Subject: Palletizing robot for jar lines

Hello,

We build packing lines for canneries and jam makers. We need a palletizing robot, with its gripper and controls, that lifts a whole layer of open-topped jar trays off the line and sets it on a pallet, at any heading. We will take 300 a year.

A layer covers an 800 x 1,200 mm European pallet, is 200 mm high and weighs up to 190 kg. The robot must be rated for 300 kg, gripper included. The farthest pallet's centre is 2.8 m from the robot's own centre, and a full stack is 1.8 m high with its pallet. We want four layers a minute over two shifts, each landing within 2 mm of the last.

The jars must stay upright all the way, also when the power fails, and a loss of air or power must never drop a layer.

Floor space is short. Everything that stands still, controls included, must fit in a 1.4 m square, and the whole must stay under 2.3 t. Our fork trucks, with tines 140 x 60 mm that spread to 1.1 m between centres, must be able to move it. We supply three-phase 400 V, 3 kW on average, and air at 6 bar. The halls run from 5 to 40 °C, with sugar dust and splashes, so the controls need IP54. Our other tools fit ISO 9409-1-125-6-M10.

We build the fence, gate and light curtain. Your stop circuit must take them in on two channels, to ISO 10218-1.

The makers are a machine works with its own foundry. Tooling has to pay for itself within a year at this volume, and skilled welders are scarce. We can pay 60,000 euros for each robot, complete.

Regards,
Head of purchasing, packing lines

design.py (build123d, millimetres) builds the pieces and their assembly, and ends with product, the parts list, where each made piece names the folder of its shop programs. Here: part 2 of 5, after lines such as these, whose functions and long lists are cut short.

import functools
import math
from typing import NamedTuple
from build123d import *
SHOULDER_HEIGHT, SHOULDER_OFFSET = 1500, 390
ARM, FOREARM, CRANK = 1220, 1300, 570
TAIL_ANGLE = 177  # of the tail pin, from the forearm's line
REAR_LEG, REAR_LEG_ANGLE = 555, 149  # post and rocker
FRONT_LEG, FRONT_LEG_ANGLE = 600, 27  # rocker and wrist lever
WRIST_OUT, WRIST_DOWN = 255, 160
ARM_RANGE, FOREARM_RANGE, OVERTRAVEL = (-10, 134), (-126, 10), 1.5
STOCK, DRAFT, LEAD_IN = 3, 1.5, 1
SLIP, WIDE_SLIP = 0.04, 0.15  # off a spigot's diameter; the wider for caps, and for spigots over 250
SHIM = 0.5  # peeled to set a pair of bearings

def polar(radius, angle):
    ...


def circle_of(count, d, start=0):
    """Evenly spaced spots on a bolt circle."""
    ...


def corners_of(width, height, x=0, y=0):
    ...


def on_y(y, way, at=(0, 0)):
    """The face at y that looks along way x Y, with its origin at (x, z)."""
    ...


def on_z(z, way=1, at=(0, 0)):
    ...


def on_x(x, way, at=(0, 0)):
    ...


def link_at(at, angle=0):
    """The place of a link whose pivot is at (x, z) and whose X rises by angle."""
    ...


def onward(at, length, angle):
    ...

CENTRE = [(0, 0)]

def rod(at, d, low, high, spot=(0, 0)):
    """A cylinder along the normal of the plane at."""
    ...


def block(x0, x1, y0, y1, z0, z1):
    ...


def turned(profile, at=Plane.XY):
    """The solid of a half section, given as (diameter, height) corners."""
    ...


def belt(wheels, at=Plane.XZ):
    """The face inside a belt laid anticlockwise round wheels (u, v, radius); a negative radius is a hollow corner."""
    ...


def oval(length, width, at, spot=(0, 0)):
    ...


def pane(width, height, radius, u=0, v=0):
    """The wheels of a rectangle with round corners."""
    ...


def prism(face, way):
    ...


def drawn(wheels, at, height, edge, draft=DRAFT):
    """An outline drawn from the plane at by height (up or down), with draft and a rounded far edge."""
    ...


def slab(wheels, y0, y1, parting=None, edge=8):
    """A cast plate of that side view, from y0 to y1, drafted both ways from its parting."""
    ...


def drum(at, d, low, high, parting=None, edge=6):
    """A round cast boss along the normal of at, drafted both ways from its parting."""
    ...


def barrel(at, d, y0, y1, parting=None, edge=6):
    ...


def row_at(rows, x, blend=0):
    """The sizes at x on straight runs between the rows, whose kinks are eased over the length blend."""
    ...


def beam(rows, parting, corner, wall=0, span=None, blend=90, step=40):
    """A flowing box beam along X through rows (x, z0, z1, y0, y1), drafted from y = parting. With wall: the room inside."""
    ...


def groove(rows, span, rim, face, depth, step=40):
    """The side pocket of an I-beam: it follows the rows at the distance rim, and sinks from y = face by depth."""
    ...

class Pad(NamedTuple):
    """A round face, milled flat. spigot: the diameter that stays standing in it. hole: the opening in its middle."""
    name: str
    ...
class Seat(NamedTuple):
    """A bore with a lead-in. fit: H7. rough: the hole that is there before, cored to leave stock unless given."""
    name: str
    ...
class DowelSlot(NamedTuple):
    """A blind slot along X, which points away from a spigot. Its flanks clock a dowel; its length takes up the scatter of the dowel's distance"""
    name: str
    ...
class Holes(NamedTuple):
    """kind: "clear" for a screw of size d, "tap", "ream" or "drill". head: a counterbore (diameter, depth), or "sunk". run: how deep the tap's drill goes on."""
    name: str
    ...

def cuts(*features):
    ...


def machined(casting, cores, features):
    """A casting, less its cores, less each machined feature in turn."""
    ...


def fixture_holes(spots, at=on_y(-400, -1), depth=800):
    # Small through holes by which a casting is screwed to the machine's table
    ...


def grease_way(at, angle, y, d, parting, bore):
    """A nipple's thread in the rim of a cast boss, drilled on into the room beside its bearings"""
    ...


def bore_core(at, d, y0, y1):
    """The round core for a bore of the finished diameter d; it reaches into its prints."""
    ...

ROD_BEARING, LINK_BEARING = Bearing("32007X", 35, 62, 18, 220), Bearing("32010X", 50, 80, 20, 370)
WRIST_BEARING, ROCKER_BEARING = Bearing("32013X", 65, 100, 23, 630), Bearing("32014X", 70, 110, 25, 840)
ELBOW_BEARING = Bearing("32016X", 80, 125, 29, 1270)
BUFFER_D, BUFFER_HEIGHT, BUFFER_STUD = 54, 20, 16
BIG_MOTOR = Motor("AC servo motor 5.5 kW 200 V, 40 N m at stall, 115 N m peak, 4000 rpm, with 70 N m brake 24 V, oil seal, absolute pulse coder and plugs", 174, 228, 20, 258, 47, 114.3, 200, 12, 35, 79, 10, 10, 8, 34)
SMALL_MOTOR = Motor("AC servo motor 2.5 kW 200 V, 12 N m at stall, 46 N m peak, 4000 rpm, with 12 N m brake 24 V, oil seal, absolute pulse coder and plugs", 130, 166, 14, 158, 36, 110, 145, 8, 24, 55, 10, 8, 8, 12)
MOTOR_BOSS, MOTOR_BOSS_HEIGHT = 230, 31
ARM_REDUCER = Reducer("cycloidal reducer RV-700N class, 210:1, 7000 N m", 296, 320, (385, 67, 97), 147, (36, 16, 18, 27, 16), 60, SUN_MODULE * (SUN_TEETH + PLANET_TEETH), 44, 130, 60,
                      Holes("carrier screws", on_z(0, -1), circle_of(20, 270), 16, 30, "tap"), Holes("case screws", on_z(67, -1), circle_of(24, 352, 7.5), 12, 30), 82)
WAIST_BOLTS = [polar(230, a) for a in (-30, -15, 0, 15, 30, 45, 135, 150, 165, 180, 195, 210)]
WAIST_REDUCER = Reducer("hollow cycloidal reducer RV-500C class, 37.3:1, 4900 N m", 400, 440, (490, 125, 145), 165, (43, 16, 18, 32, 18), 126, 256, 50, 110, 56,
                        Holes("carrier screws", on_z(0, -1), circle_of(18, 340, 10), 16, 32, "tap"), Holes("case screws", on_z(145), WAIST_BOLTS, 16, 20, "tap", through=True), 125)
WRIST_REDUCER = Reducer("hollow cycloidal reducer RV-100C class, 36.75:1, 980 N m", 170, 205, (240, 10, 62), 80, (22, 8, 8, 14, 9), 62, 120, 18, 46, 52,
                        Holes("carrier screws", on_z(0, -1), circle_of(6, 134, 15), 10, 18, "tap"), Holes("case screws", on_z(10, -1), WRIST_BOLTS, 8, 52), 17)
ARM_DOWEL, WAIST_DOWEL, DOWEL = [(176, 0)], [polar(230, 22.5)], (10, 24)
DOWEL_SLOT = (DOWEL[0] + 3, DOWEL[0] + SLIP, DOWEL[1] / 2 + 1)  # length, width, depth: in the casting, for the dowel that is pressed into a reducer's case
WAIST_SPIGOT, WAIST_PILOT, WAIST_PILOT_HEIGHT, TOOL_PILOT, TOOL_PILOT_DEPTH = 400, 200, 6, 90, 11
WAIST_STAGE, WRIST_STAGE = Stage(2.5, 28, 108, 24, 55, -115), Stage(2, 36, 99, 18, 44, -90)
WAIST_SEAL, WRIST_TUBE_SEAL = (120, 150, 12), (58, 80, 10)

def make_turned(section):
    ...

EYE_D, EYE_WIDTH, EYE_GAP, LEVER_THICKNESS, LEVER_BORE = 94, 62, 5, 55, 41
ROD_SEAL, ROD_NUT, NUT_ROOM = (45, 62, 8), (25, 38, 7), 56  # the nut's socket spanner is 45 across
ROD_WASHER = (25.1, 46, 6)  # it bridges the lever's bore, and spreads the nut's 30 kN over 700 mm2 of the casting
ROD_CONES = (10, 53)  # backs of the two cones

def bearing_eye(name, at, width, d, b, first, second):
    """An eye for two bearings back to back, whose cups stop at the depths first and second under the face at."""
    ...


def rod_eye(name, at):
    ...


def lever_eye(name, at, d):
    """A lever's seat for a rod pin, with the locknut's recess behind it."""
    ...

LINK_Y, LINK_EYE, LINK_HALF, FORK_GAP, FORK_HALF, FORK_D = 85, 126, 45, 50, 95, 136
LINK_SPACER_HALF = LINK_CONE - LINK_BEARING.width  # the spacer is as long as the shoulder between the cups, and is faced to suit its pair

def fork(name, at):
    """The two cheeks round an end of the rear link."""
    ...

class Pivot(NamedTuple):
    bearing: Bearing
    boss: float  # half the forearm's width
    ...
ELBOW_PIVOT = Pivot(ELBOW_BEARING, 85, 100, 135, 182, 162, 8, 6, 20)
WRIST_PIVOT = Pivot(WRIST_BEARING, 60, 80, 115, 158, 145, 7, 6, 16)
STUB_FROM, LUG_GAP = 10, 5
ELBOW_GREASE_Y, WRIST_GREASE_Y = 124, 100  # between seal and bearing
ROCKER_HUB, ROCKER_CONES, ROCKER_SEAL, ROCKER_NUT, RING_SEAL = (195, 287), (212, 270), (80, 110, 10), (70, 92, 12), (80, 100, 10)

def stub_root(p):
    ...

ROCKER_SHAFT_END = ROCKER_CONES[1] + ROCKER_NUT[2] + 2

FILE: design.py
ROCKER_SHAFT = [(0, STUB_FROM), *stub_root(ELBOW_PIVOT), (80, ROCKER_CONES[0] - 1), (79, ROCKER_CONES[0]), (70, ROCKER_CONES[0]), (70, ROCKER_CONES[1] - 4), (67, ROCKER_CONES[1] - 4),
                (67, ROCKER_CONES[1]), (70, ROCKER_CONES[1]), (70, ROCKER_SHAFT_END - 1.5), (67, ROCKER_SHAFT_END), (0, ROCKER_SHAFT_END)]
ROCKER_THREAD = {"male": True, "d": 70, "pitch": 2, "from": [0, 0, ROCKER_SHAFT_END], "to": [0, 0, ROCKER_CONES[1]]}
TIE_THREAD = Holes("tie screw", on_z(STUB_FROM, -1), CENTRE, 20, 34, "tap")


def make_rocker_shaft():
    with BuildPart() as shaft:
        add(make_turned(ROCKER_SHAFT))
        add(cuts(TIE_THREAD), mode=Mode.SUBTRACT)
    return shaft.part


def cap_section(p, sealed=False):
    """A cap whose spigot presses on the cup through a shim; the one that a shaft passes holds a seal."""
    d, foot, top = p.bearing.d - WIDE_SLIP, p.end() + SHIM, p.lug + p.cap_thickness
    outside = [(d - 14, foot), (d - 1, foot), (d, foot + 0.5), (d, p.lug), (p.cap, p.lug), (p.cap, top - 1.5), (p.cap - 3, top)]
    if sealed:
        return [*outside, (RING_SEAL[1] + 2, top), (RING_SEAL[1], top - 1), (RING_SEAL[1], top - 12), (90, top - 12), (90, p.end() + 6), (d - 14, p.end() + 6)]
    return [*outside, (0, top), (0, top - 4), (d - 14, top - 4)]


def make_cap(p, sealed=False):
    with BuildPart() as cap:
        add(make_turned(cap_section(p, sealed)))
        add(cuts(p.cap_holes()), mode=Mode.SUBTRACT)
    return cap.part


ROCKER_CAP_PIVOT = Pivot(ROCKER_BEARING, 0, 0, ROCKER_HUB[1] - 5 - SHIM - ROCKER_BEARING.width, ROCKER_HUB[1], 162, 8, 6, 0)  # a cover only: the locknut sets these bearings


def lugs(p, at, d):
    """Both lugs of a fork, each bored through for its cup and seal."""
    features = []
    for way, side in ((-1, "right"), (1, "left")):
        face = on_y(way * p.lug, way, at)
        features += [Pad(side + " lug face", face, d + 4, p.bearing.d - 2 * STOCK), Seat(side + " lug bore", face, p.bearing.d, p.lug - p.boss - LUG_GAP + 1),
                     Holes(side + " cap screws", face, p.cap_holes().spots, p.cap_screw, 16, "tap")]
    return features


# ---------------------------------------------------------------- Pedestal: its front is +X
PEDESTAL_TOP, TABLE, TABLE_SKIRT, TABLE_PLATE, LEG_WALL = 1000, 720, 100, 40, 16
LEG = [(20, 442, 612, -92, 92), (560, 440, 596, -81, 81), (740, 400, 590, -77, 77), (850, 320, 550, -75, 75), (915, 250, 522, -73, 73), (985, 225, 480, -71, 71)]  # height, inner and outer radius, sides
FOOT, FOOT_AT, FOOT_HEIGHT, SKID = 270, 400, 45, 110
ANCHORS = [(a * x, b * y) for a in (1, -1) for b in (1, -1) for x, y in ((500, 400), (400, 500))]
BRACKET_SCREWS, BRACKET_Y = [(x, 0) for x in (-230, -90, 90, 230)], 305
BRACKET_PADS = [(x, s * BRACKET_Y) for x, _ in BRACKET_SCREWS for s in (1, -1)]
SKID_X, RUNNER_Y = 385, 170
PEDESTAL_EARTH = Holes("earth screw", on_z(FOOT_HEIGHT), [(SKID_X, 100)], 6, 14, "tap")
PEDESTAL_CUTS = [
    Pad("feet", on_z(0, -1), 250, 0, spots=corners_of(2 * FOOT_AT, 2 * FOOT_AT)),
    Pad("reducer face", on_z(PEDESTAL_TOP), 424, WAIST_PILOT - 2 * STOCK),
    Seat("reducer pilot", on_z(PEDESTAL_TOP), WAIST_PILOT, TABLE_PLATE + 6),
    Pad("bracket pads", on_z(PEDESTAL_TOP), 64, spots=BRACKET_PADS),
]
PEDESTAL_HOLES = [
    Holes("anchor holes", on_z(0, -1), ANCHORS, 24, FOOT_HEIGHT + 1, "drill"),
    Holes("carrier screws", on_z(PEDESTAL_TOP), WAIST_REDUCER.carrier_holes.spots, 16, TABLE_PLATE + 6),
    Holes("bracket screws", on_z(PEDESTAL_TOP), BRACKET_PADS, 16, 28, "tap"),
    Holes("runner screws", on_z(FOOT_HEIGHT), corners_of(2 * SKID_X, 2 * RUNNER_Y), 10, 24, "tap"),
    PEDESTAL_EARTH,
]
PEDESTAL_FIXTURE = fixture_holes([*corners_of(600, 120), *corners_of(120, 500)], on_z(PEDESTAL_TOP), 100)


def at_legs(shape):
    """Copies of a shape that is drawn along X, stood up on the four diagonals."""
    return [shape.moved(Rot(0, 0, 45 + 90 * k) * Plane((0, 0, 0), x_dir=(0, 0, 1), z_dir=(1, 0, 0)).location) for k in range(4)]


@functools.cache
def cast_pedestal():
    deck = PEDESTAL_TOP - 5
    with BuildPart() as casting:
        add(drawn(pane(TABLE, TABLE, 70), on_z(deck - TABLE_SKIRT), TABLE_SKIRT, 14))
        add(drawn(pane(TABLE - 60, TABLE - 60, 44), on_z(deck - TABLE_SKIRT - 1), TABLE_SKIRT + 6 - TABLE_PLATE, 12), mode=Mode.SUBTRACT)
        add(at_legs(beam(LEG, 0, 26, blend=140, step=60)))
        add([drawn(pane(FOOT, FOOT, 40, *s), on_z(2), FOOT_HEIGHT - 2, 8) for s in corners_of(2 * FOOT_AT, 2 * FOOT_AT)])
        add([drawn(pane(SKID, 2 * FOOT_AT - 200, 10, s * SKID_X), on_z(6), FOOT_HEIGHT - 6, 6) for s in (1, -1)])
        add([drum(on_z(0, 1, s), 244, -STOCK, 10, 10, 0) for s in corners_of(2 * FOOT_AT, 2 * FOOT_AT)])
        add(drum(Plane.XY, 420, deck - 5, PEDESTAL_TOP + STOCK, deck - 5, 0))
        add([drum(on_z(0, 1, s), 60, deck - 5, PEDESTAL_TOP + STOCK, deck - 5, 0) for s in BRACKET_PADS])
    return casting.part


def pedestal_cores():
    vent = rod(Plane((850, 0, 400), z_dir=(-0.6, 0, -0.8)), 70, 0, 120)
    sole = prism(belt(pane(90, 90, 20, 0, 520), on_x(-10, 1)), (70, 0, 0))
    return [*at_legs(beam(LEG, 0, 14, LEG_WALL, (FOOT_HEIGHT + 5, 930), 140, 60).fuse(vent, sole)), rod(Plane.XY, WAIST_PILOT - 2 * STOCK, 940, 1020)]


def make_pedestal():
    return machined(cast_pedestal(), pedestal_cores(), [PEDESTAL_FIXTURE, *PEDESTAL_CUTS, *PEDESTAL_HOLES])


# Fork brackets: a plate on each side of the table, with two loops in line, through which one tine of a lift truck passes beside the waist
BRACKET_THICKNESS, LOOP, LOOP_LENGTH, LOOP_AT = 20, (180, 90, 8), 130, (300, 205)
BRACKET_HOLES = Holes("bracket screws", on_z(BRACKET_THICKNESS), BRACKET_SCREWS, 16, BRACKET_THICKNESS)


def make_fork_plate():
    out, end = LOOP_AT[0] + LOOP_LENGTH / 2 + 12, LOOP_AT[1] + LOOP[0] / 2 + 10
    inner = 2 * LOOP_AT[0] - out
    with BuildPart() as plate:
        with BuildSketch() as outline:
            Polygon((-out, -35), (out, -35), (out, end), (inner, end), (inner, 70), (-inner, 70), (-inner, end), (-out, end), align=None)
            fillet(outline.vertices(), 15)
        extrude(amount=BRACKET_THICKNESS)
        add(cuts(BRACKET_HOLES), mode=Mode.SUBTRACT)
    return plate.part


def make_fork_loop():
    width, height, wall = LOOP
    with BuildPart() as loop:
        with BuildSketch():
            RectangleRounded(width, height, 2 * wall)
            RectangleRounded(width - 2 * wall, height - 2 * wall, wall, mode=Mode.SUBTRACT)
        extrude(amount=LOOP_LENGTH / 2, both=True)
    return loop.part


# ---------------------------------------------------------------- Turntable: z = 0 is its underside
TURNTABLE_Z = PEDESTAL_TOP + WAIST_REDUCER.flange[1]
HUB = (SHOULDER_OFFSET, SHOULDER_HEIGHT - TURNTABLE_Z)
POST = onward(HUB, REAR_LEG, REAR_LEG_ANGLE)
CARRIER_Y, CHEEK_FACE, RIGHT_CHEEK_INSIDE, LEFT_CHEEK_INSIDE = 250, 280, -170, 203  # the heads of the case screws pass 8 from the cast left cheek
DISC_D, RIM, DECK, DOME, MOTOR_PAD, NECK = 580, 36, 58, 138, 160, 154
RING_D, RING_BORE, LEFT_RING_D = 510, 400, 400
WAIST_MOTOR = polar(WAIST_STAGE.distance(), WAIST_STAGE.angle)
RIGHT_CHEEK = [(*HUB, RING_D / 2 - 7), (60, 215, -70), (60, 50, 42), (290, 70, 66)]
LEFT_CHEEK = [(*HUB, LEFT_RING_D / 2), (70, 640, -66), (*POST, 56), (-105, 44, 36), (270, 70, 64)]
LEFT_POCKET = [(150, 430, 28), (-20, 430, 28), (-20, 130, 28), (190, 130, 28), (130, 300, -40)]
LEFT_WINDOW = [(122, 418, 24), (14, 418, 24), (14, 290, 24), (92, 290, 24)]
LEFT_RECESS = [(-96, 78, 14), (296, 78, 14), (480, 292, 14), (300, 528, 14), (70, 640, -96), (-96, 590, 14)]  # on the cheeks' inner faces
RIGHT_RECESS = [(70, 78, 14), (305, 78, 14), (450, 190, 14), (175, 330, 14), (60, 215, -98)]
BELLY = [(120, 30, 25), (320, 42, 37), (394, 128, 22), (150, 125, 25)]
TROUGH = pane(276, 372, 20, 218, 6)  # it ends inside the belly, whose front wall bears the nose buffers
BUFFER_LUG = [(84, 478, 8), (62, 452, 8), (138, 330, 8), (152, 420, 8)]
STOP_BLOCK = [(400, 130, 8), (510, 140, 8), (578, 185, 8), (578, 212, 8), (480, 212, 8)]  # on the left of the nose, for an optional limit of the elbow
DOG_PAD, DOG_SCREWS, DOG_THICKNESS = -18, [(335, -45), (335, 45)], 8
HARNESS_HOLE, HARNESS, CLAMP_SCREWS = (20, 200), 20, [(0, -16.5), (0, 16.5)]  # DIN 3015-1, group 3
POST_CLAMP = Holes("clamp screws", on_y(CHEEK_FACE - 3, 1, (-92, 440)).rotated((0, -90, 0)), CLAMP_SCREWS, 6, 14, "tap")
RING_BOLTS, CABLE_PLATE = circle_of(12, 456, 15), 180
CABLE_PLATE_THREADS = Holes("cable plate screws", on_z(NECK), circle_of(3, 166, WAIST_STAGE.angle + 180), 5, 12, "tap")
TURNTABLE_EARTH = Holes("earth screw", on_z(DOME), [polar(155, 125)], 6, 14, "tap")


def buffer_plane(arm_angle, spot, normal, y):
    """The pad under a buffer that meets the point spot of the lower arm, when that has overrun to arm_angle."""
    return Plane(link_at(HUB, arm_angle) * Plane((spot[0], y, spot[1]), x_dir=(0, 1, 0), z_dir=(normal[0], 0, normal[1])).offset(-BUFFER_HEIGHT).location)


CHIN, HEEL = (110, -228), (275, 100)  # the faces of the lower arm that meet the buffers
NOSE_BUFFERS = Holes("nose buffers", buffer_plane(ARM_RANGE[0] - OVERTRAVEL, CHIN, (1, 0), -40), [(-36, 0), (36, 0)], 10, 20, "tap")
REAR_BUFFER = Holes("rear buffer", buffer_plane(ARM_RANGE[1] + OVERTRAVEL, HEEL, (0, -1), -115), CENTRE, 10, 20, "tap")
WAIST_MOTOR_PLANE = on_z(MOTOR_PAD, 1, WAIST_MOTOR).rotated((0, 0, WAIST_STAGE.angle))
WAIST_CASE_HOLES = Holes("case screws", on_z(DECK), WAIST_BOLTS, 16, DECK - 20, head=(26, 17))
WAIST_GREASE = Holes("grease inlet", on_z(DOME), [polar(122, 160)], 10, 17, "tap", through=True)
LEFT_CARRIER_HOLES = Holes("carrier screws", on_y(CHEEK_FACE, 1, HUB), ARM_REDUCER.carrier_holes.spots, 16, CHEEK_FACE - CARRIER_Y + STOCK + 1)
TURNTABLE_CUTS = [
    Pad("underside", on_z(0, -1), DISC_D + 4, 488),
    Seat("room for the case's flange", on_z(0, -1), 494, 20, fit=False, lead=0),
    Pad("seat of the case's flange", on_z(20, -1), 486, WAIST_SPIGOT - 2 * STOCK),
    Seat("case spigot", on_z(20, -1), WAIST_SPIGOT, 22),
    DowelSlot("dowel's slot", Plane((*WAIST_DOWEL[0], 20), (*WAIST_DOWEL[0], 0), (0, 0, -1)), *DOWEL_SLOT),
    Pad("dog pads", on_z(DOG_PAD, -1), 54, spots=DOG_SCREWS),
    Holes("dog screws", on_z(DOG_PAD, -1), DOG_SCREWS, 10, 22, "tap"),
    Pad("motor pad", WAIST_MOTOR_PLANE, 232, BIG_MOTOR.spigot - 2 * STOCK),
    Seat("motor register", WAIST_MOTOR_PLANE, BIG_MOTOR.spigot, 8),
    Holes("motor screws", WAIST_MOTOR_PLANE, BIG_MOTOR.spots(), 12, 26, "tap"),
    Pad("neck face", on_z(NECK), CABLE_PLATE + 4, 128, height=MOTOR_PAD - NECK + 1),
    Seat("seal seat", on_z(NECK), WAIST_SEAL[1], 14, 128),
    WAIST_CASE_HOLES,
    Pad("right cheek", on_y(-CARRIER_Y, -1, HUB), RING_D + 4, RING_BORE - 2 * STOCK),
    Seat("ring bore", on_y(-CARRIER_Y, -1, HUB), RING_BORE, CARRIER_Y + RIGHT_CHEEK_INSIDE + 1),
    Holes("ring screws", on_y(-CARRIER_Y, -1, HUB), RING_BOLTS, 16, 32, "tap"),
    Pad("left cheek", on_y(CHEEK_FACE, 1, HUB), 364, MOTOR_BOSS - 2 * STOCK),
    Seat("carrier pilot", on_y(CHEEK_FACE, 1, HUB), MOTOR_BOSS, CHEEK_FACE - CARRIER_Y + STOCK + 1),
    Pad("carrier seat", on_y(CARRIER_Y, -1, HUB), 326, MOTOR_BOSS, behind=True),
    LEFT_CARRIER_HOLES,
    Pad("post face", on_y(CHEEK_FACE, 1, POST), 96, 29),
    Seat("post bore", on_y(CHEEK_FACE, 1, POST), 35, LEVER_BORE + STOCK + 1),
    Pad("seat of the washer", on_y(CHEEK_FACE - LEVER_BORE, -1, POST), ROD_WASHER[1] + 2, 35, behind=True),
]
TURNTABLE_DRAINS = fixture_holes([(x, y) for x in (305, 345) for y in (-140, -100, 120, 160)], on_z(170), 190)
TURNTABLE_RIM_HOLES = fixture_holes([polar(279, a) for a in range(135, 226, 15)], on_z(RIM + 20), 60)
TURNTABLE_FIXTURE = fixture_holes([(-30, 300), (-85, 540), *(onward(HUB, 189, a) for a in (115, 215, 275))], on_y(LEFT_CHEEK_INSIDE - 5, -1), 90)
TURNTABLE_THREADS = [POST_CLAMP, NOSE_BUFFERS, REAR_BUFFER, WAIST_GREASE, CABLE_PLATE_THREADS, TURNTABLE_EARTH]


@functools.cache
def cast_turntable():
    with BuildPart() as casting:
        add(slab(BELLY, RIGHT_CHEEK_INSIDE - 30, LEFT_CHEEK_INSIDE + 30, edge=4))
        add(drawn(TROUGH, on_z(230), DECK - 230, 8, 0.5), mode=Mode.SUBTRACT)  # trough under the hubs
        add(slab(RIGHT_CHEEK, 3 - CARRIER_Y, RIGHT_CHEEK_INSIDE, edge=12))
        add(barrel(HUB, RING_D, -CARRIER_Y - STOCK, RIGHT_CHEEK_INSIDE - 14, RIGHT_CHEEK_INSIDE - 14, 2))
        add(slab(LEFT_CHEEK, LEFT_CHEEK_INSIDE, CHEEK_FACE - 3, edge=12))
        add(block(-150, 0, 190, 290, POST[1] + 48, POST[1] + 60), mode=Mode.SUBTRACT)  # flat on which it stands while the underside is cut
        add([barrel(HUB, 360, CARRIER_Y + 5, CHEEK_FACE + STOCK, CARRIER_Y + 5, 0), barrel(POST, 92, CARRIER_Y, CHEEK_FACE + STOCK, CARRIER_Y, 0)])
        add(drawn(LEFT_POCKET, on_y(CHEEK_FACE, -1), 38, 12, 4), mode=Mode.SUBTRACT)
        add(prism(belt(LEFT_WINDOW, on_y(LEFT_CHEEK_INSIDE, -1)), (0, CHEEK_FACE - LEFT_CHEEK_INSIDE, 0)), mode=Mode.SUBTRACT)
        add([drawn(outline, on_y(face - side * 8, -1), -side * (depth + 8), 6).cut(rod(on_y(0, 1, HUB), ring - 8, -300, 300)) for outline, face, side, depth, ring in
             ((LEFT_RECESS, LEFT_CHEEK_INSIDE, 1, 18, LEFT_RING_D), (RIGHT_RECESS, RIGHT_CHEEK_INSIDE, -1, 24, RING_D))], mode=Mode.SUBTRACT)
        add(turned([(0, -STOCK), (DISC_D, -STOCK), (DISC_D - 2, RIM - 5), (DISC_D - 12, RIM), (548, RIM), (524, DECK), (412, DECK), (380, 104), (350, 108), (326, DOME), (190, DOME), (178, NECK + STOCK), (0, NECK + STOCK)]))  # disc and dome
        add([block(-150, 150, y, y + 30, -10, DECK) for y in (-299, CHEEK_FACE - 1)], mode=Mode.SUBTRACT)  # flats on which it lies while the cheeks are cut
        add(drum(on_z(0, 1, WAIST_MOTOR), 230, RIM - 10, MOTOR_PAD + STOCK, RIM - 10, 0))
        add(slab(STOP_BLOCK, 120, CARRIER_Y, edge=5).cut(rod(on_y(0, 1, HUB), 420, 0, LEFT_CHEEK_INSIDE)))
        add(drawn(pane(140, 62, 8), NOSE_BUFFERS.at, -50, 0, -DRAFT).cut(rod(on_y(0, 1, HUB), ARM_HUB + 10, -150, 150)))
        add(drawn(pane(72, 66, 8), REAR_BUFFER.at, -40, 6))
        add(slab(BUFFER_LUG, -215, -84, -190, 5))
        add([drum(on_z(0, 1, s), 50, DOG_PAD - STOCK, 30, 30, 0) for s in DOG_SCREWS])
    return casting.part


def turntable_cores():
    gear_room = turned([(0, -20), (488, -20), (488, 17), (WAIST_SPIGOT - 2 * STOCK, 17), (WAIST_SPIGOT - 2 * STOCK, 44), (350, 50), (330, 90), (296, 122), (128, 122), (128, 180), (0, 180)])
    pinion_room = turned([(0, 62), (150, 62), (150, 118), (BIG_MOTOR.spigot - 2 * STOCK, 130), (BIG_MOTOR.spigot - 2 * STOCK, 180), (0, 180)], on_z(0, 1, WAIST_MOTOR))
    cup = turned([(0, LEFT_CHEEK_INSIDE - 2), (336, LEFT_CHEEK_INSIDE - 2), (332, CARRIER_Y - STOCK), (0, CARRIER_Y - STOCK)], on_y(0, 1, HUB))
    return [gear_room.fuse(pinion_room), bore_core(HUB, RING_BORE, -CARRIER_Y, RIGHT_CHEEK_INSIDE - 18), cup.fuse(bore_core(HUB, MOTOR_BOSS, CARRIER_Y, CHEEK_FACE)),
            bore_core(POST, 35, CARRIER_Y, CHEEK_FACE).fuse(rod(on_y(0, 1, POST), NUT_ROOM, LEFT_CHEEK_INSIDE - 2, CHEEK_FACE - LEVER_BORE - STOCK)),
            rod(on_y(0, 1, HARNESS_HOLE), 80, LEFT_CHEEK_INSIDE - 2, CARRIER_Y)]


def make_turntable():
    return machined(cast_turntable(), turntable_cores(), [TURNTABLE_DRAINS, TURNTABLE_RIM_HOLES, TURNTABLE_FIXTURE, *TURNTABLE_CUTS, *TURNTABLE_THREADS])


DOG_HOLES = Holes("dog screws", on_z(DOG_PAD - DOG_THICKNESS, -1), DOG_SCREWS, 10, DOG_THICKNESS)


def make_dog_plate():
    """The flag under the turntable's nose. The zone switches that it would work are an option, and are not fitted."""
    with BuildPart() as plate:
        with BuildSketch(on_z(DOG_PAD - DOG_THICKNESS, 1, (DOG_SCREWS[0][0] + 10, 0))):
            RectangleRounded(130, 200, 12)
        extrude(amount=DOG_THICKNESS)
        add(cuts(DOG_HOLES), mode=Mode.SUBTRACT)
    return plate.part


# ---------------------------------------------------------------- Shoulder flange: z = 0 lies on the right cheek
FLANGE_THICKNESS, FLANGE_SPIGOT = CHEEK_FACE - CARRIER_Y, 10
FLANGE_RING_HOLES = Holes("ring screws", on_z(FLANGE_THICKNESS), RING_BOLTS, 16, FLANGE_THICKNESS, head=(26, 12))
FLANGE_CARRIER_HOLES = Holes("carrier screws", on_z(FLANGE_THICKNESS), ARM_REDUCER.carrier_holes.spots, 16, FLANGE_THICKNESS)
FLANGE_FIXTURE = fixture_holes(circle_of(6, 364, 30), on_z(FLANGE_THICKNESS), 60)
FLANGE_CUTS = [
    Pad("cheek face", on_z(0, -1), RING_D + 4, spigot=RING_BORE - WIDE_SLIP, height=FLANGE_SPIGOT + 1),
    Pad("carrier seat", on_z(0, -1), 326, MOTOR_BOSS - 2 * STOCK),
    Seat("carrier pilot", on_z(0, -1), MOTOR_BOSS, FLANGE_THICKNESS + 1),
    Pad("outer face", on_z(FLANGE_THICKNESS), RING_D + 4, MOTOR_BOSS - 2 * STOCK),
    FLANGE_RING_HOLES,
    FLANGE_CARRIER_HOLES,
    Holes("clip holes", on_z(FLANGE_THICKNESS), circle_of(12, 464, 5), 8, 14, "tap"),
]


@functools.cache
def cast_shoulder_flange():
    top, low = FLANGE_THICKNESS + STOCK, -FLANGE_SPIGOT
    with BuildPart() as casting:
        add(turned([(0, -STOCK), (338, -STOCK), (342, low), (RING_BORE + 2 * STOCK, low), (RING_BORE + 2 * STOCK + 1, -STOCK), (RING_D, -STOCK), (RING_D - 2, top - 7), (RING_D - 12, top),
                    (404, top), (392, top - 9), (334, top - 9), (316, top), (0, top)]))
    return casting.part


def shoulder_flange_cores():
    return [rod(Plane.XY, MOTOR_BOSS - 2 * STOCK, -25, FLANGE_THICKNESS + 25)]


def make_shoulder_flange():
    return machined(cast_shoulder_flange(), shoulder_flange_cores(), [FLANGE_FIXTURE, *FLANGE_CUTS])


# ---------------------------------------------------------------- Lower arm: X runs from the shoulder to the elbow, +Z is its back
CASE_Y = CARRIER_Y - ARM_REDUCER.flange[2]  # where a reducer's case meets its link
ARM_PARTING, ARM_WALL, ARM_HUB, ARM_LEFT, LUG_D = -40, 13, 430, 73, 172
ARM_ROWS = [(CHIN[0], -262, 40, -148, 69), (165, -256, 25, -148, 69), (260, -200, 0, -149, 70), (780, -198, -10, -152, 70), (890, -190, 12, -154, 172), (1050, -148, 45, -158, 174), (ARM, -80, 72, -160, 174)]
ARM_FRONT_WINDOWS, ARM_BACK_WINDOWS, ARM_WINDOW, ARM_BACK_HOLES = (315, 540, 765), (500, 690), (130, 90), (890, 985)
FORK_ROOT, POCKET_DEPTH, POCKET_FLOOR = ARM - 118, 58, 18
ARM_CLAMP_PAD, ARM_BOSS = (370, 16), (1075, -105, 72)  # for a user's cable clamp, and for the strap that holds the forearm in transport
ARM_THREADS = [Holes("user's clamp", on_z(ARM_CLAMP_PAD[1], 1, (ARM_CLAMP_PAD[0], ARM_PARTING)), [(0, -70), (0, 70)], 8, 16, "tap"), Holes("transport strap", on_z(ARM_BOSS[2]), [ARM_BOSS[:2]], 10, 16, "tap")]
ARM_NIPPLES = [grease_way((ARM, 0), 0, way * ELBOW_GREASE_Y, LUG_D + 6, ARM_PARTING, ELBOW_BEARING.d) for way in (-1, 1)]
ARM_BUFFERS = Holes("buffers", on_z(-190, -1, (922, 0)), [(0, 38), (0, -52)], 10, 20, "tap")


def case_seat(at):
    """The face, spigot, screws and dowel by which a link hangs on its reducer's case."""
    return [Pad("case face", at, 400, ARM_REDUCER.body - 2 * STOCK), Seat("case spigot", at, ARM_REDUCER.body, POCKET_DEPTH - 6),
            Holes("case screws", at, ARM_REDUCER.case_holes.spots, 12, 28, "tap"), DowelSlot("dowel's slot", Plane(at.from_local_coords(ARM_DOWEL[0]), at.x_dir, at.z_dir), *DOWEL_SLOT)]


def case_pocket(at):
    """The room for the planets and their grease."""
    d = ARM_REDUCER.body - 2 * STOCK
    return turned([(0, 25), (d, 25), (d, 4 - POCKET_DEPTH), (d - 8, -POCKET_DEPTH), (0, -POCKET_DEPTH)], at)


ARM_CUTS = [*case_seat(on_y(-CASE_Y, -1)), *lugs(ELBOW_PIVOT, (ARM, 0), LUG_D)]
ARM_FIXTURE = fixture_holes([(300, -45), (300, -155), (1040, -10), (1040, -105)])


@functools.cache
def cast_lower_arm():
    lug = ELBOW_PIVOT.lug + STOCK
    with BuildPart() as casting:
        add(beam(ARM_ROWS, ARM_PARTING, 20))
        add(barrel((0, 0), ARM_HUB, 2 - CASE_Y, ARM_LEFT, ARM_PARTING, 14))
        add(barrel((0, 0), 396, -CASE_Y - STOCK, -120, -120, 0))
        add(barrel((ARM, 0), LUG_D + 6, -lug, lug, ARM_PARTING, 4))
        add(slab(pane(90, 130, 12, HEEL[0], HEEL[1] - 63), -145, -25, ARM_PARTING, 6))  # heel
        add(slab(pane(44, 40, 10, ARM_CLAMP_PAD[0], ARM_CLAMP_PAD[1] - 20), -138, 58, ARM_PARTING, 6))
        add(drum(on_z(0, 1, ARM_BOSS[:2]), 32, ARM_BOSS[2] - 32, ARM_BOSS[2], ARM_BOSS[2] - 32, 3))
        add(slab(pane(70, 44, 12, 922, -170), -80, 96, ARM_PARTING, 6))  # boss for the buffers
        add(block(880, 965, -90, 110, -200, -190), mode=Mode.SUBTRACT)
    return casting.part


def lower_arm_cores():
    front, back = on_z(-300), on_z(-60)
    floor = POCKET_DEPTH + POCKET_FLOOR - CASE_Y
    room = beam(ARM_ROWS, ARM_PARTING, 10, ARM_WALL, (CHIN[0] + 22, FORK_ROOT - 16)).cut(rod(on_y(0, 1), ARM_HUB - 2 * ARM_WALL, -CASE_Y, floor))  # wall and floor of the grease pocket stay whole
    room = room.fuse(barrel((0, 0), ARM_HUB - 40, floor, ARM_LEFT - 15, ARM_PARTING, 12))
    room = room.cut(block(885, 960, -76, 90, -200, -158)).fuse(slab(pane(56, 124, 10, HEEL[0], HEEL[1] - 82), -128, -42, edge=5))
    windows = [prism(oval(*ARM_WINDOW, front, (x, ARM_PARTING)), (0, 0, 150)) for x in ARM_FRONT_WINDOWS] + [prism(oval(*ARM_WINDOW, back, (x, ARM_PARTING)), (0, 0, 100)) for x in ARM_BACK_WINDOWS]
    windows += [rod(back, 56, 0, 130, (x, 10)) for x in ARM_BACK_HOLES]
    mouth = prism(belt(pane(112, 260, 30, -12, 0), on_x(-120, 1)), (-130, 0, 0)).moved(Rot(0, 35, 0))
    gap = ELBOW_PIVOT.boss + LUG_GAP
    throat = prism(belt(pane(120, 70, 20, 0, -35), on_x(FORK_ROOT - 40, 1)), (50, 0, 0))
    jaw = prism(belt(pane(400, 2 * gap, 12, FORK_ROOT + 200, 0), on_z(-170)), (0, 0, 290))
    return [room.fuse(*windows, mouth, throat), jaw, bore_core((ARM, 0), ELBOW_BEARING.d, -ELBOW_PIVOT.lug, ELBOW_PIVOT.lug), case_pocket(on_y(-CASE_Y, -1))]


def make_lower_arm():
    return machined(cast_lower_arm(), lower_arm_cores(), [ARM_FIXTURE, *ARM_CUTS, ARM_BUFFERS, *ARM_THREADS, *ARM_NIPPLES])


# ---------------------------------------------------------------- Crank: X runs from the shoulder to the pin
CRANK_PARTING, CRANK_RIGHT, CRANK_HUB = 118, 80, 404
CRANK_WEB = [(0, 0, CRANK_HUB / 2), (335, -262, -194), (455, -45, 22), (455, 45, 22), (335, 262, -194)]
CRANK_FORK = [(CRANK, 0, FORK_D / 2 - 2), (425, 44, 26), (425, -44, 26)]
CRANK_CUTS = [*case_seat(on_y(CASE_Y, 1)), *fork("fork", (CRANK, 0))]
CRANK_FIXTURE = fixture_holes([(232, 62), (232, -62), (310, 45), (310, -45)])


def fork_gap(x0, x1):
    return prism(belt(pane(x1 - x0, 2 * FORK_GAP, 14, (x0 + x1) / 2, LINK_Y), on_z(-110)), (0, 0, 330))


@functools.cache
def cast_crank():
    right, left = LINK_Y - FORK_HALF, LINK_Y + FORK_HALF
    with BuildPart() as casting:
        add(slab(CRANK_WEB, CRANK_RIGHT, CASE_Y - 2, CRANK_PARTING))
        add(barrel((0, 0), 396, CRANK_PARTING + 5, CASE_Y + STOCK, CRANK_PARTING + 5, 0))
        add(slab(CRANK_FORK, right + 2, left - 2, CRANK_PARTING))
        add(barrel((CRANK, 0), FORK_D, right - STOCK, left + STOCK, CRANK_PARTING, 3))
        add(Solid.make_loft([belt(pane(200, 44, 10, 335), on_y(CRANK_RIGHT + 5, -1)).outer_wire(), belt(pane(40, 36, 10, 412), on_y(right + 12, -1)).outer_wire()], ruled=True))  # gusset
    return casting.part


def crank_cores():
    relief = prism(belt([(CRANK - 235, -98, 12), (CRANK - 60, -98, 12), (CRANK - 60, 20, 12)], on_y(LINK_Y - FORK_GAP, -1)), (0, 2 * FORK_GAP, 0))  # for the link at full reach
    return [case_pocket(on_y(CASE_Y, 1)), fork_gap(CRANK - 100, CRANK + 110).fuse(relief), bore_core((CRANK, 0), 60, LINK_Y - FORK_HALF, LINK_Y + FORK_HALF)]


def make_crank():
    return machined(cast_crank(), crank_cores(), [CRANK_FIXTURE, *CRANK_CUTS])


# ---------------------------------------------------------------- Rear link: a bowed I-beam
LINK_SIDES = (LINK_Y - 39, LINK_Y + 39)
LINK_ROWS = [(x, z0, z1, *LINK_SIDES) for x, z0, z1 in ((0, -48, 48), (120, 2, 108), (280, 56, 178), (ARM / 2, 62, 186), (ARM - 280, 56, 178), (ARM - 120, 2, 108), (ARM, -48, 48))]
LINK_FIXTURE = fixture_holes([(160, 70), (420, 120), (ARM - 420, 120), (ARM - 160, 70)])
LINK_CUTS = [feature for name, x in (("lower eye", 0), ("upper eye", ARM)) for feature in
             bearing_eye(name, on_y(LINK_Y + LINK_HALF, 1, (x, 0)), 2 * LINK_HALF, LINK_EYE, LINK_BEARING, LINK_HALF - LINK_SPACER_HALF, LINK_HALF + LINK_SPACER_HALF)]
LINK_NIPPLES = [grease_way((x, 0), angle, LINK_Y, LINK_EYE, LINK_Y, LINK_BEARING.d - 8) for x, angle in ((0, 180), (ARM, 0))]


@functools.cache
def cast_rear_link():
    with BuildPart() as casting:
        add(beam(LINK_ROWS, LINK_Y, 8, blend=120))
        for span in ((115, ARM / 2 - 14), (ARM / 2 + 14, ARM - 115)):
            add([groove(LINK_ROWS, span, 20, LINK_SIDES[0], 24), groove(LINK_ROWS, span, 20, LINK_SIDES[1], -24)], mode=Mode.SUBTRACT)
        add([barrel((x, 0), LINK_EYE, LINK_Y - LINK_HALF - STOCK, LINK_Y + LINK_HALF + STOCK) for x in (0, ARM)])
        add(slab(pane(18, 22, 7, ARM - 200, 140), LINK_Y - 26, LINK_Y + 26, edge=2))  # bead on its back
    return casting.part


def rear_link_cores():
    return [bore_core((x, 0), LINK_BEARING.d - 8, LINK_Y - LINK_HALF, LINK_Y + LINK_HALF) for x in (0, ARM)]


def make_rear_link():
    return machined(cast_rear_link(), rear_link_cores(), [LINK_FIXTURE, *LINK_CUTS, *LINK_NIPPLES])


# ---------------------------------------------------------------- Forearm: X runs from the elbow to the wrist, +Z is its top
FOREARM_PARTING, FOREARM_WALL, TAIL = 18, 12, polar(CRANK, TAIL_ANGLE)
FOREARM_ROWS = [(TAIL[0], -30, 92, -7, 177), (-440, 52, 186, -7, 177), (-260, 58, 274, -46, 135), (-105, 50, 302, -81, 84), (95, 78, 304, -81, 81), (250, 114, 300, -80, 80),
                (500, 62, 240, -74, 74), (1110, -64, 94, -58, 58), (1200, -62, 72, -57, 57), (FOREARM, -54, 54, -57, 57)]
FOREARM_WEB = [(0, 0, 76), (172, 18, -84), (200, 135, 12), (-112, 90, 12), (-150, 10, -58)]
FOREARM_WEB_ROOM = [(68, 48, 8), (100, 120, 8), (-95, 95, 8), (-76, 45, 8)]
FOREARM_WINDOWS, FOREARM_WINDOW, TAIL_WINDOW, WRIST_BOSS = (475, 770, 1065), (92, 56), (-225, 42), 124
SIDE_PAD, SIDE_HOLES = (0, 198), corners_of(165, 140)
HARNESS_IN, HARNESS_IN_D, CLAMP_AT = (0, 205), 70, (1153, 96)
FOREARM_CLAMP = Holes("clamp screws", on_z(CLAMP_AT[1], 1, (CLAMP_AT[0], -8)).rotated((0, 0, -25)), CLAMP_SCREWS, 6, 14, "tap")  # it leads the wrist's loop out to the right
EAR, EAR_SIZE, TAIL_HOLES_AT = (-100, 72), (14, 34, 58), -385
TAIL_TOP = Plane((TAIL_HOLES_AT, FOREARM_PARTING, row_at(FOREARM_ROWS, TAIL_HOLES_AT, 110)[2] + 0.5)).rotated((0, -26, 0))
FOREARM_HOLES = [FOREARM_CLAMP, Holes("user's clamp", TAIL_TOP, [(0, 12), (0, 62), (0, 112)], 6, 18, "tap", through=True),
                 Holes("transport strap", on_x(EAR[0] - EAR_SIZE[0] / 2, -1, (-102, EAR[1])), CENTRE, 10, EAR_SIZE[0])]
FOREARM_FIXTURE = fixture_holes([(-330, 150), (330, 200), (920, 65), (1180, 5)])

FOREARM_CUTS = [
    *(feature for name, at, p, d in (("elbow", (0, 0), ELBOW_PIVOT, 130), ("wrist", (FOREARM, 0), WRIST_PIVOT, WRIST_BOSS + 4)) for way, side in ((-1, " right"), (1, " left")) for feature in
      (Pad(name + side + " face", on_y(way * p.boss, way, at), d, p.bearing.bore - 2 * STOCK), Seat(name + side + " bore", on_y(way * p.boss, way, at), p.bearing.bore, p.boss))),
    *fork("tail", TAIL),
    Holes("equipment holes", on_y(-ELBOW_PIVOT.boss, -1, SIDE_PAD), SIDE_HOLES, 10, 18, "tap", through=True),
]


@functools.cache
def cast_forearm():
    elbow, wrist = ELBOW_PIVOT.boss + STOCK, WRIST_PIVOT.boss + STOCK
    with BuildPart() as casting:
        add(beam(FOREARM_ROWS, FOREARM_PARTING, 16, blend=110))
        add(slab(FOREARM_WEB, -79, 79, FOREARM_PARTING, 5))
        add(barrel((0, 0), 128, -elbow, elbow, FOREARM_PARTING, 0))
        add(barrel((FOREARM, 0), WRIST_BOSS + 2, -wrist, wrist, FOREARM_PARTING, 2))
        add(barrel(TAIL, FORK_D, LINK_Y - FORK_HALF - STOCK, LINK_Y + FORK_HALF + STOCK, FOREARM_PARTING, 3))
        add(drawn(pane(200, 176, 10, *SIDE_PAD), on_y(-74, -1), ELBOW_PIVOT.boss - 74, 2))  # equipment pad
        add(slab(pane(170, 14, 6, 10, 301), -58, 58, FOREARM_PARTING, 2))  # pad for a user's cable clamp
        add(drawn(pane(*EAR_SIZE[:2], 6, *EAR), on_y(-60, -1), EAR_SIZE[2], 4))  # ear for the transport strap
        add(slab(pane(22, 16, 6, 660, 198), -46, 46, FOREARM_PARTING, 2))
        add(slab(pane(68, 32, 8, CLAMP_AT[0], CLAMP_AT[1] - 13), -40, 36, FOREARM_PARTING, 3))
        add(block(CLAMP_AT[0] - 36, CLAMP_AT[0] + 36, -45, 45, CLAMP_AT[1], CLAMP_AT[1] + 10), mode=Mode.SUBTRACT)
    return casting.part


def forearm_cores():
    room = beam(FOREARM_ROWS, FOREARM_PARTING, 8, FOREARM_WALL, (-425, 1255), 110).fuse(slab(FOREARM_WEB_ROOM, -62, 62, edge=5))
    room = room.cut(rod(on_y(0, 1), 144, -100, 100), rod(on_y(0, 1, (FOREARM, 0)), WRIST_BOSS, -100, 100))
    windows = [prism(oval(*FOREARM_WINDOW, Plane((x, 0, sum(row_at(FOREARM_ROWS, x)[1:3]) / 2)).rotated((0, 13, 0)).offset(-120)), Vector(0, 0, 240).rotate(Axis.Y, 13)) for x in FOREARM_WINDOWS]
    windows += [prism(oval(110, 76, on_z(20), TAIL_WINDOW), (0, 0, 300)), rod(on_y(0, 1, HARNESS_IN), HARNESS_IN_D, 0, 110)]
    return [room.fuse(*windows), fork_gap(TAIL[0] - 110, TAIL[0] + 108), bore_core(TAIL, 60, LINK_Y - FORK_HALF, LINK_Y + FORK_HALF),
            bore_core((0, 0), ELBOW_BEARING.bore, -ELBOW_PIVOT.boss, ELBOW_PIVOT.boss), bore_core((FOREARM, 0), WRIST_BEARING.bore, -WRIST_PIVOT.boss, WRIST_PIVOT.boss)]


def make_forearm():
    return machined(cast_forearm(), forearm_cores(), [FOREARM_FIXTURE, *FOREARM_CUTS, *FOREARM_HOLES])


# ---------------------------------------------------------------- Rocker: its origin is the elbow
ROCKER_PARTING, ROCKER_HUB_D, LEVER_END = 235, 186, 108
REAR_END, FRONT_END = polar(REAR_LEG, REAR_LEG_ANGLE), polar(FRONT_LEG, FRONT_LEG_ANGLE)
FRONT_LEG_FACE = 200
ROCKER_CLAMP = Holes("clamp screws", on_y(CHEEK_FACE - 2, 1, polar(160, REAR_LEG_ANGLE)).rotated((0, -REAR_LEG_ANGLE, 0)), CLAMP_SCREWS, 6, 14, "tap")
ROCKER_NIPPLE = grease_way((0, 0), -90, sum(ROCKER_CONES) / 2, ROCKER_HUB_D, ROCKER_PARTING, ROCKER_BEARING.d - 8)
ROCKER_FIXTURE = fixture_holes([polar(r, a) for r in (240, 440) for a in (FRONT_LEG_ANGLE, REAR_LEG_ANGLE)])
ROCKER_CUTS = [
    *bearing_eye("hub", on_y(ROCKER_HUB[1], 1), ROCKER_HUB[1] - ROCKER_HUB[0], ROCKER_HUB_D, ROCKER_BEARING,
                 ROCKER_HUB[1] - ROCKER_CONES[1] + ROCKER_BEARING.width, ROCKER_HUB[1] - ROCKER_CONES[0] - ROCKER_BEARING.width),
    ROCKER_CLAMP,
    Holes("cap screws", on_y(ROCKER_HUB[1], 1), ROCKER_CAP_PIVOT.cap_holes().spots, 6, 16, "tap"),
    *lever_eye("rear leg", on_y(CHEEK_FACE, 1, REAR_END), LEVER_END), *lever_eye("front leg", on_y(FRONT_LEG_FACE, -1, FRONT_END), LEVER_END),
]


@functools.cache
def cast_rocker():
    with BuildPart() as casting:
        for length, angle, right in ((FRONT_LEG, FRONT_LEG_ANGLE, FRONT_LEG_FACE), (REAR_LEG, REAR_LEG_ANGLE, CHEEK_FACE - LEVER_THICKNESS)):
            left = right + LEVER_THICKNESS
            add(slab([(0, 0, 90), (*polar(length, angle), 52)], right + 2, left - 2, ROCKER_PARTING, 6))
            add(drawn([(*polar(260, angle), 54), (*polar(length - 105, angle), 38)], on_y(left, -1), min(34, left - ROCKER_PARTING - 5), 6, 4), mode=Mode.SUBTRACT)  # pocket
            add(barrel(polar(length, angle), LEVER_END, right - STOCK, left + STOCK, ROCKER_PARTING, 3))
        add(barrel((0, 0), ROCKER_HUB_D, ROCKER_HUB[0] - STOCK, ROCKER_HUB[1] + STOCK, ROCKER_PARTING))
    return casting.part


def rocker_cores():
    return [bore_core((0, 0), ROCKER_BEARING.d - 8, *ROCKER_HUB), bore_core(REAR_END, 35, CHEEK_FACE - LEVER_THICKNESS, CHEEK_FACE),
            bore_core(FRONT_END, 35, FRONT_LEG_FACE, FRONT_LEG_FACE + LEVER_THICKNESS)]


def make_rocker():
    return machined(cast_rocker(), rocker_cores(), [ROCKER_FIXTURE, *ROCKER_CUTS, ROCKER_NIPPLE])


# ---------------------------------------------------------------- Levelling rods: slim I-beams between two eyes
WRIST_LEVER_FACE = 155
REAR_EYES = (CHEEK_FACE + EYE_GAP, CHEEK_FACE + EYE_GAP + EYE_WIDTH)
UPPER_EYE, LOWER_EYE = FRONT_LEG_FACE - EYE_GAP, WRIST_LEVER_FACE + EYE_GAP
# The rear rod's shank passes over the carrier's screws and the rocker's cap while the arm runs into its buffers
REAR_ROD_ROWS = [(x, -h, h, REAR_EYES[0] + 14, REAR_EYES[1] - 4) for x, h in ((0, 33), (ARM / 2, 36), (ARM, 33))]
FRONT_ROD_ROWS = [(x, -h, h, LOWER_EYE + 2, UPPER_EYE - 2) for x, h in ((0, 27), (FOREARM / 2, 25), (FOREARM, 27))]
GUARD_SCREWS, GUARD_Y = corners_of(700, 66, ARM / 2), REAR_EYES[1] - 2
REAR_ROD_FIXTURE, FRONT_ROD_FIXTURE = (fixture_holes([(x, 0) for x in (110, 330, length - 330, length - 110)]) for length in (ARM, FOREARM))
REAR_ROD_CUTS = [*rod_eye("lower eye", on_y(REAR_EYES[0], -1)), *rod_eye("upper eye", on_y(REAR_EYES[0], -1, (ARM, 0))),
                 Pad("guard pads", on_y(GUARD_Y, 1), 32, spots=GUARD_SCREWS), Holes("guard screws", on_y(GUARD_Y, 1), GUARD_SCREWS, 6, 14, "tap")]
FRONT_ROD_CUTS = [*rod_eye("upper eye", on_y(UPPER_EYE, 1)), *rod_eye("lower eye", on_y(LOWER_EYE, -1, (FOREARM, 0)))]


def rod_nipples(rows, eyes):
    """One at each end, into the gap between the cups. eyes: the face toward the lever, and the way from it into the eye."""
    return [grease_way((x, 0), angle, face + way * sum(ROD_CONES) / 2, EYE_D, sum(rows[0][3:]) / 2, ROD_BEARING.d - 8) for x, angle, (face, way) in zip((0, rows[-1][0]), (180, 0), eyes)]


REAR_ROD_NIPPLES, FRONT_ROD_NIPPLES = rod_nipples(REAR_ROD_ROWS, [(REAR_EYES[0], 1)] * 2), rod_nipples(FRONT_ROD_ROWS, [(UPPER_EYE, -1), (LOWER_EYE, 1)])


def cast_rod(rows, eyes, depth, ribs, bosses=()):
    right, left = rows[0][3:]
    parting = (right + left) / 2
    with BuildPart() as casting:
        add(beam(rows, parting, 5, step=130))
        for start, end in zip(ribs, ribs[1:]):
            add([groove(rows, (start + 6, end - 6), 9, right, depth, 60), groove(rows, (start + 6, end - 6), 9, left, -depth, 60)], mode=Mode.SUBTRACT)
        add([barrel((x, 0), EYE_D, y - STOCK, y + EYE_WIDTH + STOCK, parting, 4) for x, y in eyes])
        if bosses:
            add([barrel(spot, 26, right + 4, GUARD_Y + STOCK, parting, 2) for spot in bosses])
    return casting.part


REAR_ROD_EYES, FRONT_ROD_EYES = ((0, REAR_EYES[0]), (ARM, REAR_EYES[0])), ((0, UPPER_EYE - EYE_WIDTH), (FOREARM, LOWER_EYE))


def rod_cores(eyes):
    return [bore_core((x, 0), ROD_BEARING.d - 8, y, y + EYE_WIDTH) for x, y in eyes]


@functools.cache
def cast_rear_rod():
    return cast_rod(REAR_ROD_ROWS, REAR_ROD_EYES, 15, (65, ARM / 2, ARM - 65), GUARD_SCREWS)


@functools.cache
def cast_front_rod():
    return cast_rod(FRONT_ROD_ROWS, FRONT_ROD_EYES, 9, (55, 170, FOREARM - 170, FOREARM - 55))


def make_rear_rod():
    return machined(cast_rear_rod(), rod_cores(REAR_ROD_EYES), [REAR_ROD_FIXTURE, *REAR_ROD_CUTS, *REAR_ROD_NIPPLES])


def make_front_rod():
    return machined(cast_front_rod(), rod_cores(FRONT_ROD_EYES), [FRONT_ROD_FIXTURE, *FRONT_ROD_CUTS, *FRONT_ROD_NIPPLES])


# ---------------------------------------------------------------- Wrist housing: its origin is the wrist pivot
TOOL_FLANGE_THICKNESS = 18
WRIST_CARRIER_Z = TOOL_FLANGE_THICKNESS - WRIST_DOWN
WRIST_SOLE, WRIST_DECK, WRIST_LUG_D = WRIST_CARRIER_Z + WRIST_REDUCER.flange[2], 8, 148
TOOL_AXIS = (WRIST_OUT, 0)
WRIST_MOTOR = onward(TOOL_AXIS, WRIST_STAGE.distance(), WRIST_STAGE.angle)
WRIST_MOTOR_PLANE = on_z(WRIST_DECK, 1, WRIST_MOTOR)
GEAR_CASE = [(*TOOL_AXIS, 132), (*WRIST_MOTOR, 82)]
WRIST_LEVER = [(*FRONT_END, 62), (110, 160, -80), (0, 0, 68), (40, -56, 20), (365, -46, 30)]
LEVER_WINDOWS = [[(270, 70, 16), (270, 128, 16), (170, 70, 14)], [(365, 70, 14), (450, 190, 14), (425, 215, 14), (335, 165, 14), (335, 70, 14)]]
BOX_AT = (WRIST_OUT + 90, 15)
BOX_SCREWS = [(BOX_AT[0], BOX_AT[1] + y) for y in (-52, 52)]
WRIST_GREASE = Holes("grease inlet", on_y(WRIST_MOTOR[1] - 86, -1, (WRIST_OUT, -28)), CENTRE, 10, 36, "tap", through=True)
WRIST_NIPPLES = [grease_way((0, 0), 180, way * WRIST_GREASE_Y, WRIST_LUG_D, way * (WRIST_PIVOT.boss + LUG_GAP + WRIST_PIVOT.lug + STOCK) / 2, WRIST_BEARING.d) for way in (-1, 1)]
WRIST_THROAT = 31  # the spigot's bore runs out into the gear's room, so that the centre gear passes no cast face
WRIST_CUTS = [
    Pad("reducer face", on_z(WRIST_SOLE, -1, TOOL_AXIS), 252, WRIST_REDUCER.body - 2 * STOCK),
    Seat("case spigot", on_z(WRIST_SOLE, -1, TOOL_AXIS), WRIST_REDUCER.body, WRIST_THROAT, lead=2),
    Holes("case screws", on_z(WRIST_SOLE, -1, TOOL_AXIS), WRIST_REDUCER.case_holes.spots, 8, 22, "tap"),
    Pad("motor pad", WRIST_MOTOR_PLANE, 172, SMALL_MOTOR.spigot - 2 * STOCK),
    Seat("motor register", WRIST_MOTOR_PLANE, SMALL_MOTOR.spigot, 8),
    Holes("motor screws", WRIST_MOTOR_PLANE, SMALL_MOTOR.spots(), 8, 18, "tap"),
    Seat("seal seat", on_z(WRIST_DECK - 2, 1, TOOL_AXIS), WRIST_TUBE_SEAL[1], 12, 64),
    Holes("box screws", on_z(WRIST_DECK - 2), BOX_SCREWS, 6, 14, "tap"),
    *lugs(WRIST_PIVOT, (0, 0), WRIST_LUG_D), *lever_eye("lever", on_y(WRIST_LEVER_FACE, 1, FRONT_END), 104),
]
WRIST_FIXTURES = [fixture_holes([(100, -85), (100, 82), (135, -110), (135, 82)], on_z(100), 200), fixture_holes([(326, -135)], on_z(20), 100),
                  fixture_holes([(300, 160), (303, 70), (432, 110), (470, 240)])]


@functools.cache
def cast_wrist_housing():
    inner, outer, lever = WRIST_PIVOT.boss + LUG_GAP, WRIST_PIVOT.lug + STOCK, WRIST_LEVER_FACE - LEVER_THICKNESS
    with BuildPart() as casting:
        add(drawn(GEAR_CASE, on_z(-40), WRIST_DECK + 38, 6))
        add(drawn(GEAR_CASE, on_z(-40), WRIST_SOLE + 42, 6))
        add([drum(on_z(0, 1, TOOL_AXIS), 248, WRIST_SOLE - STOCK, -60, -60, 0), drum(on_z(0, 1, WRIST_MOTOR), 168, -6, WRIST_DECK + STOCK, -6, 3)])
        add(slab([(0, 0, 68), (30, -58, 19), (215, -58, 19), (215, -14, 18), (120, 72, -70)], 8 - outer, -inner - 2, edge=6))  # right arm
        add(drawn(pane(90, 42, 10, 128, -42), on_y(6 - outer, -1), -30, 5, 4), mode=Mode.SUBTRACT)
        add(slab(WRIST_LEVER, lever + 2, WRIST_LEVER_FACE - 2, edge=6))
        add(slab([(0, 0, 66), (30, -57, 19), (250, -57, 19), (250, -16, 18), (120, 70, -70)], inner + 2, lever + 20, edge=6))  # left arm
        add([drawn(pane(width, 64, 14, x, -24), on_y(WRIST_LEVER_FACE, -1), depth, 5, 4) for x, width, depth in ((142, 116, 44), (290, 140, 22))], mode=Mode.SUBTRACT)
        add([prism(belt(w, on_y(lever - 2, -1)), (0, LEVER_THICKNESS + 4, 0)) for w in LEVER_WINDOWS], mode=Mode.SUBTRACT)
        add(Solid.make_loft([belt(pane(34, 44, 8), on_z(-55, 1, (362, 20))).outer_wire(), belt(pane(34, 36, 8), on_z(250, 1, (568, 128))).outer_wire()], ruled=True))  # strut
        add([barrel((0, 0), WRIST_LUG_D, inner, outer, edge=4), barrel((0, 0), WRIST_LUG_D, -outer, -inner, edge=4), barrel(FRONT_END, 100, lever - STOCK, WRIST_LEVER_FACE + STOCK, edge=2)])
        add(drum(WRIST_GREASE.at, 40, -20, 0, -20, 3))
    return casting.part


def wrist_housing_cores():
    room = turned([(0, WRIST_SOLE - 20), (WRIST_REDUCER.body - 2 * STOCK, WRIST_SOLE - 20), (WRIST_REDUCER.body - 2 * STOCK, WRIST_SOLE + WRIST_THROAT - 5), (212, WRIST_SOLE + WRIST_THROAT - 1),
                   (212, -24), (200, -16), (64, -16), (64, 30), (0, 30)], on_z(0, 1, TOOL_AXIS))
    return [room.fuse(rod(WRIST_MOTOR_PLANE, SMALL_MOTOR.spigot - 2 * STOCK, -73, 20)), bore_core((0, 0), WRIST_BEARING.d, -WRIST_PIVOT.lug, WRIST_PIVOT.lug),
            bore_core(FRONT_END, 35, WRIST_LEVER_FACE - LEVER_THICKNESS, WRIST_LEVER_FACE)]


def make_wrist_housing():
    return machined(cast_wrist_housing(), wrist_housing_cores(), [*WRIST_FIXTURES, *WRIST_CUTS, WRIST_GREASE, *WRIST_NIPPLES])


# ---------------------------------------------------------------- Tool flange, after ISO 9409-1-125-6-M10: z = 0 is its face
TOOL_FLANGE_D, TOOL_RECESS, TOOL_BORE, TOOL_CIRCLE = 160, 80, 50, 125
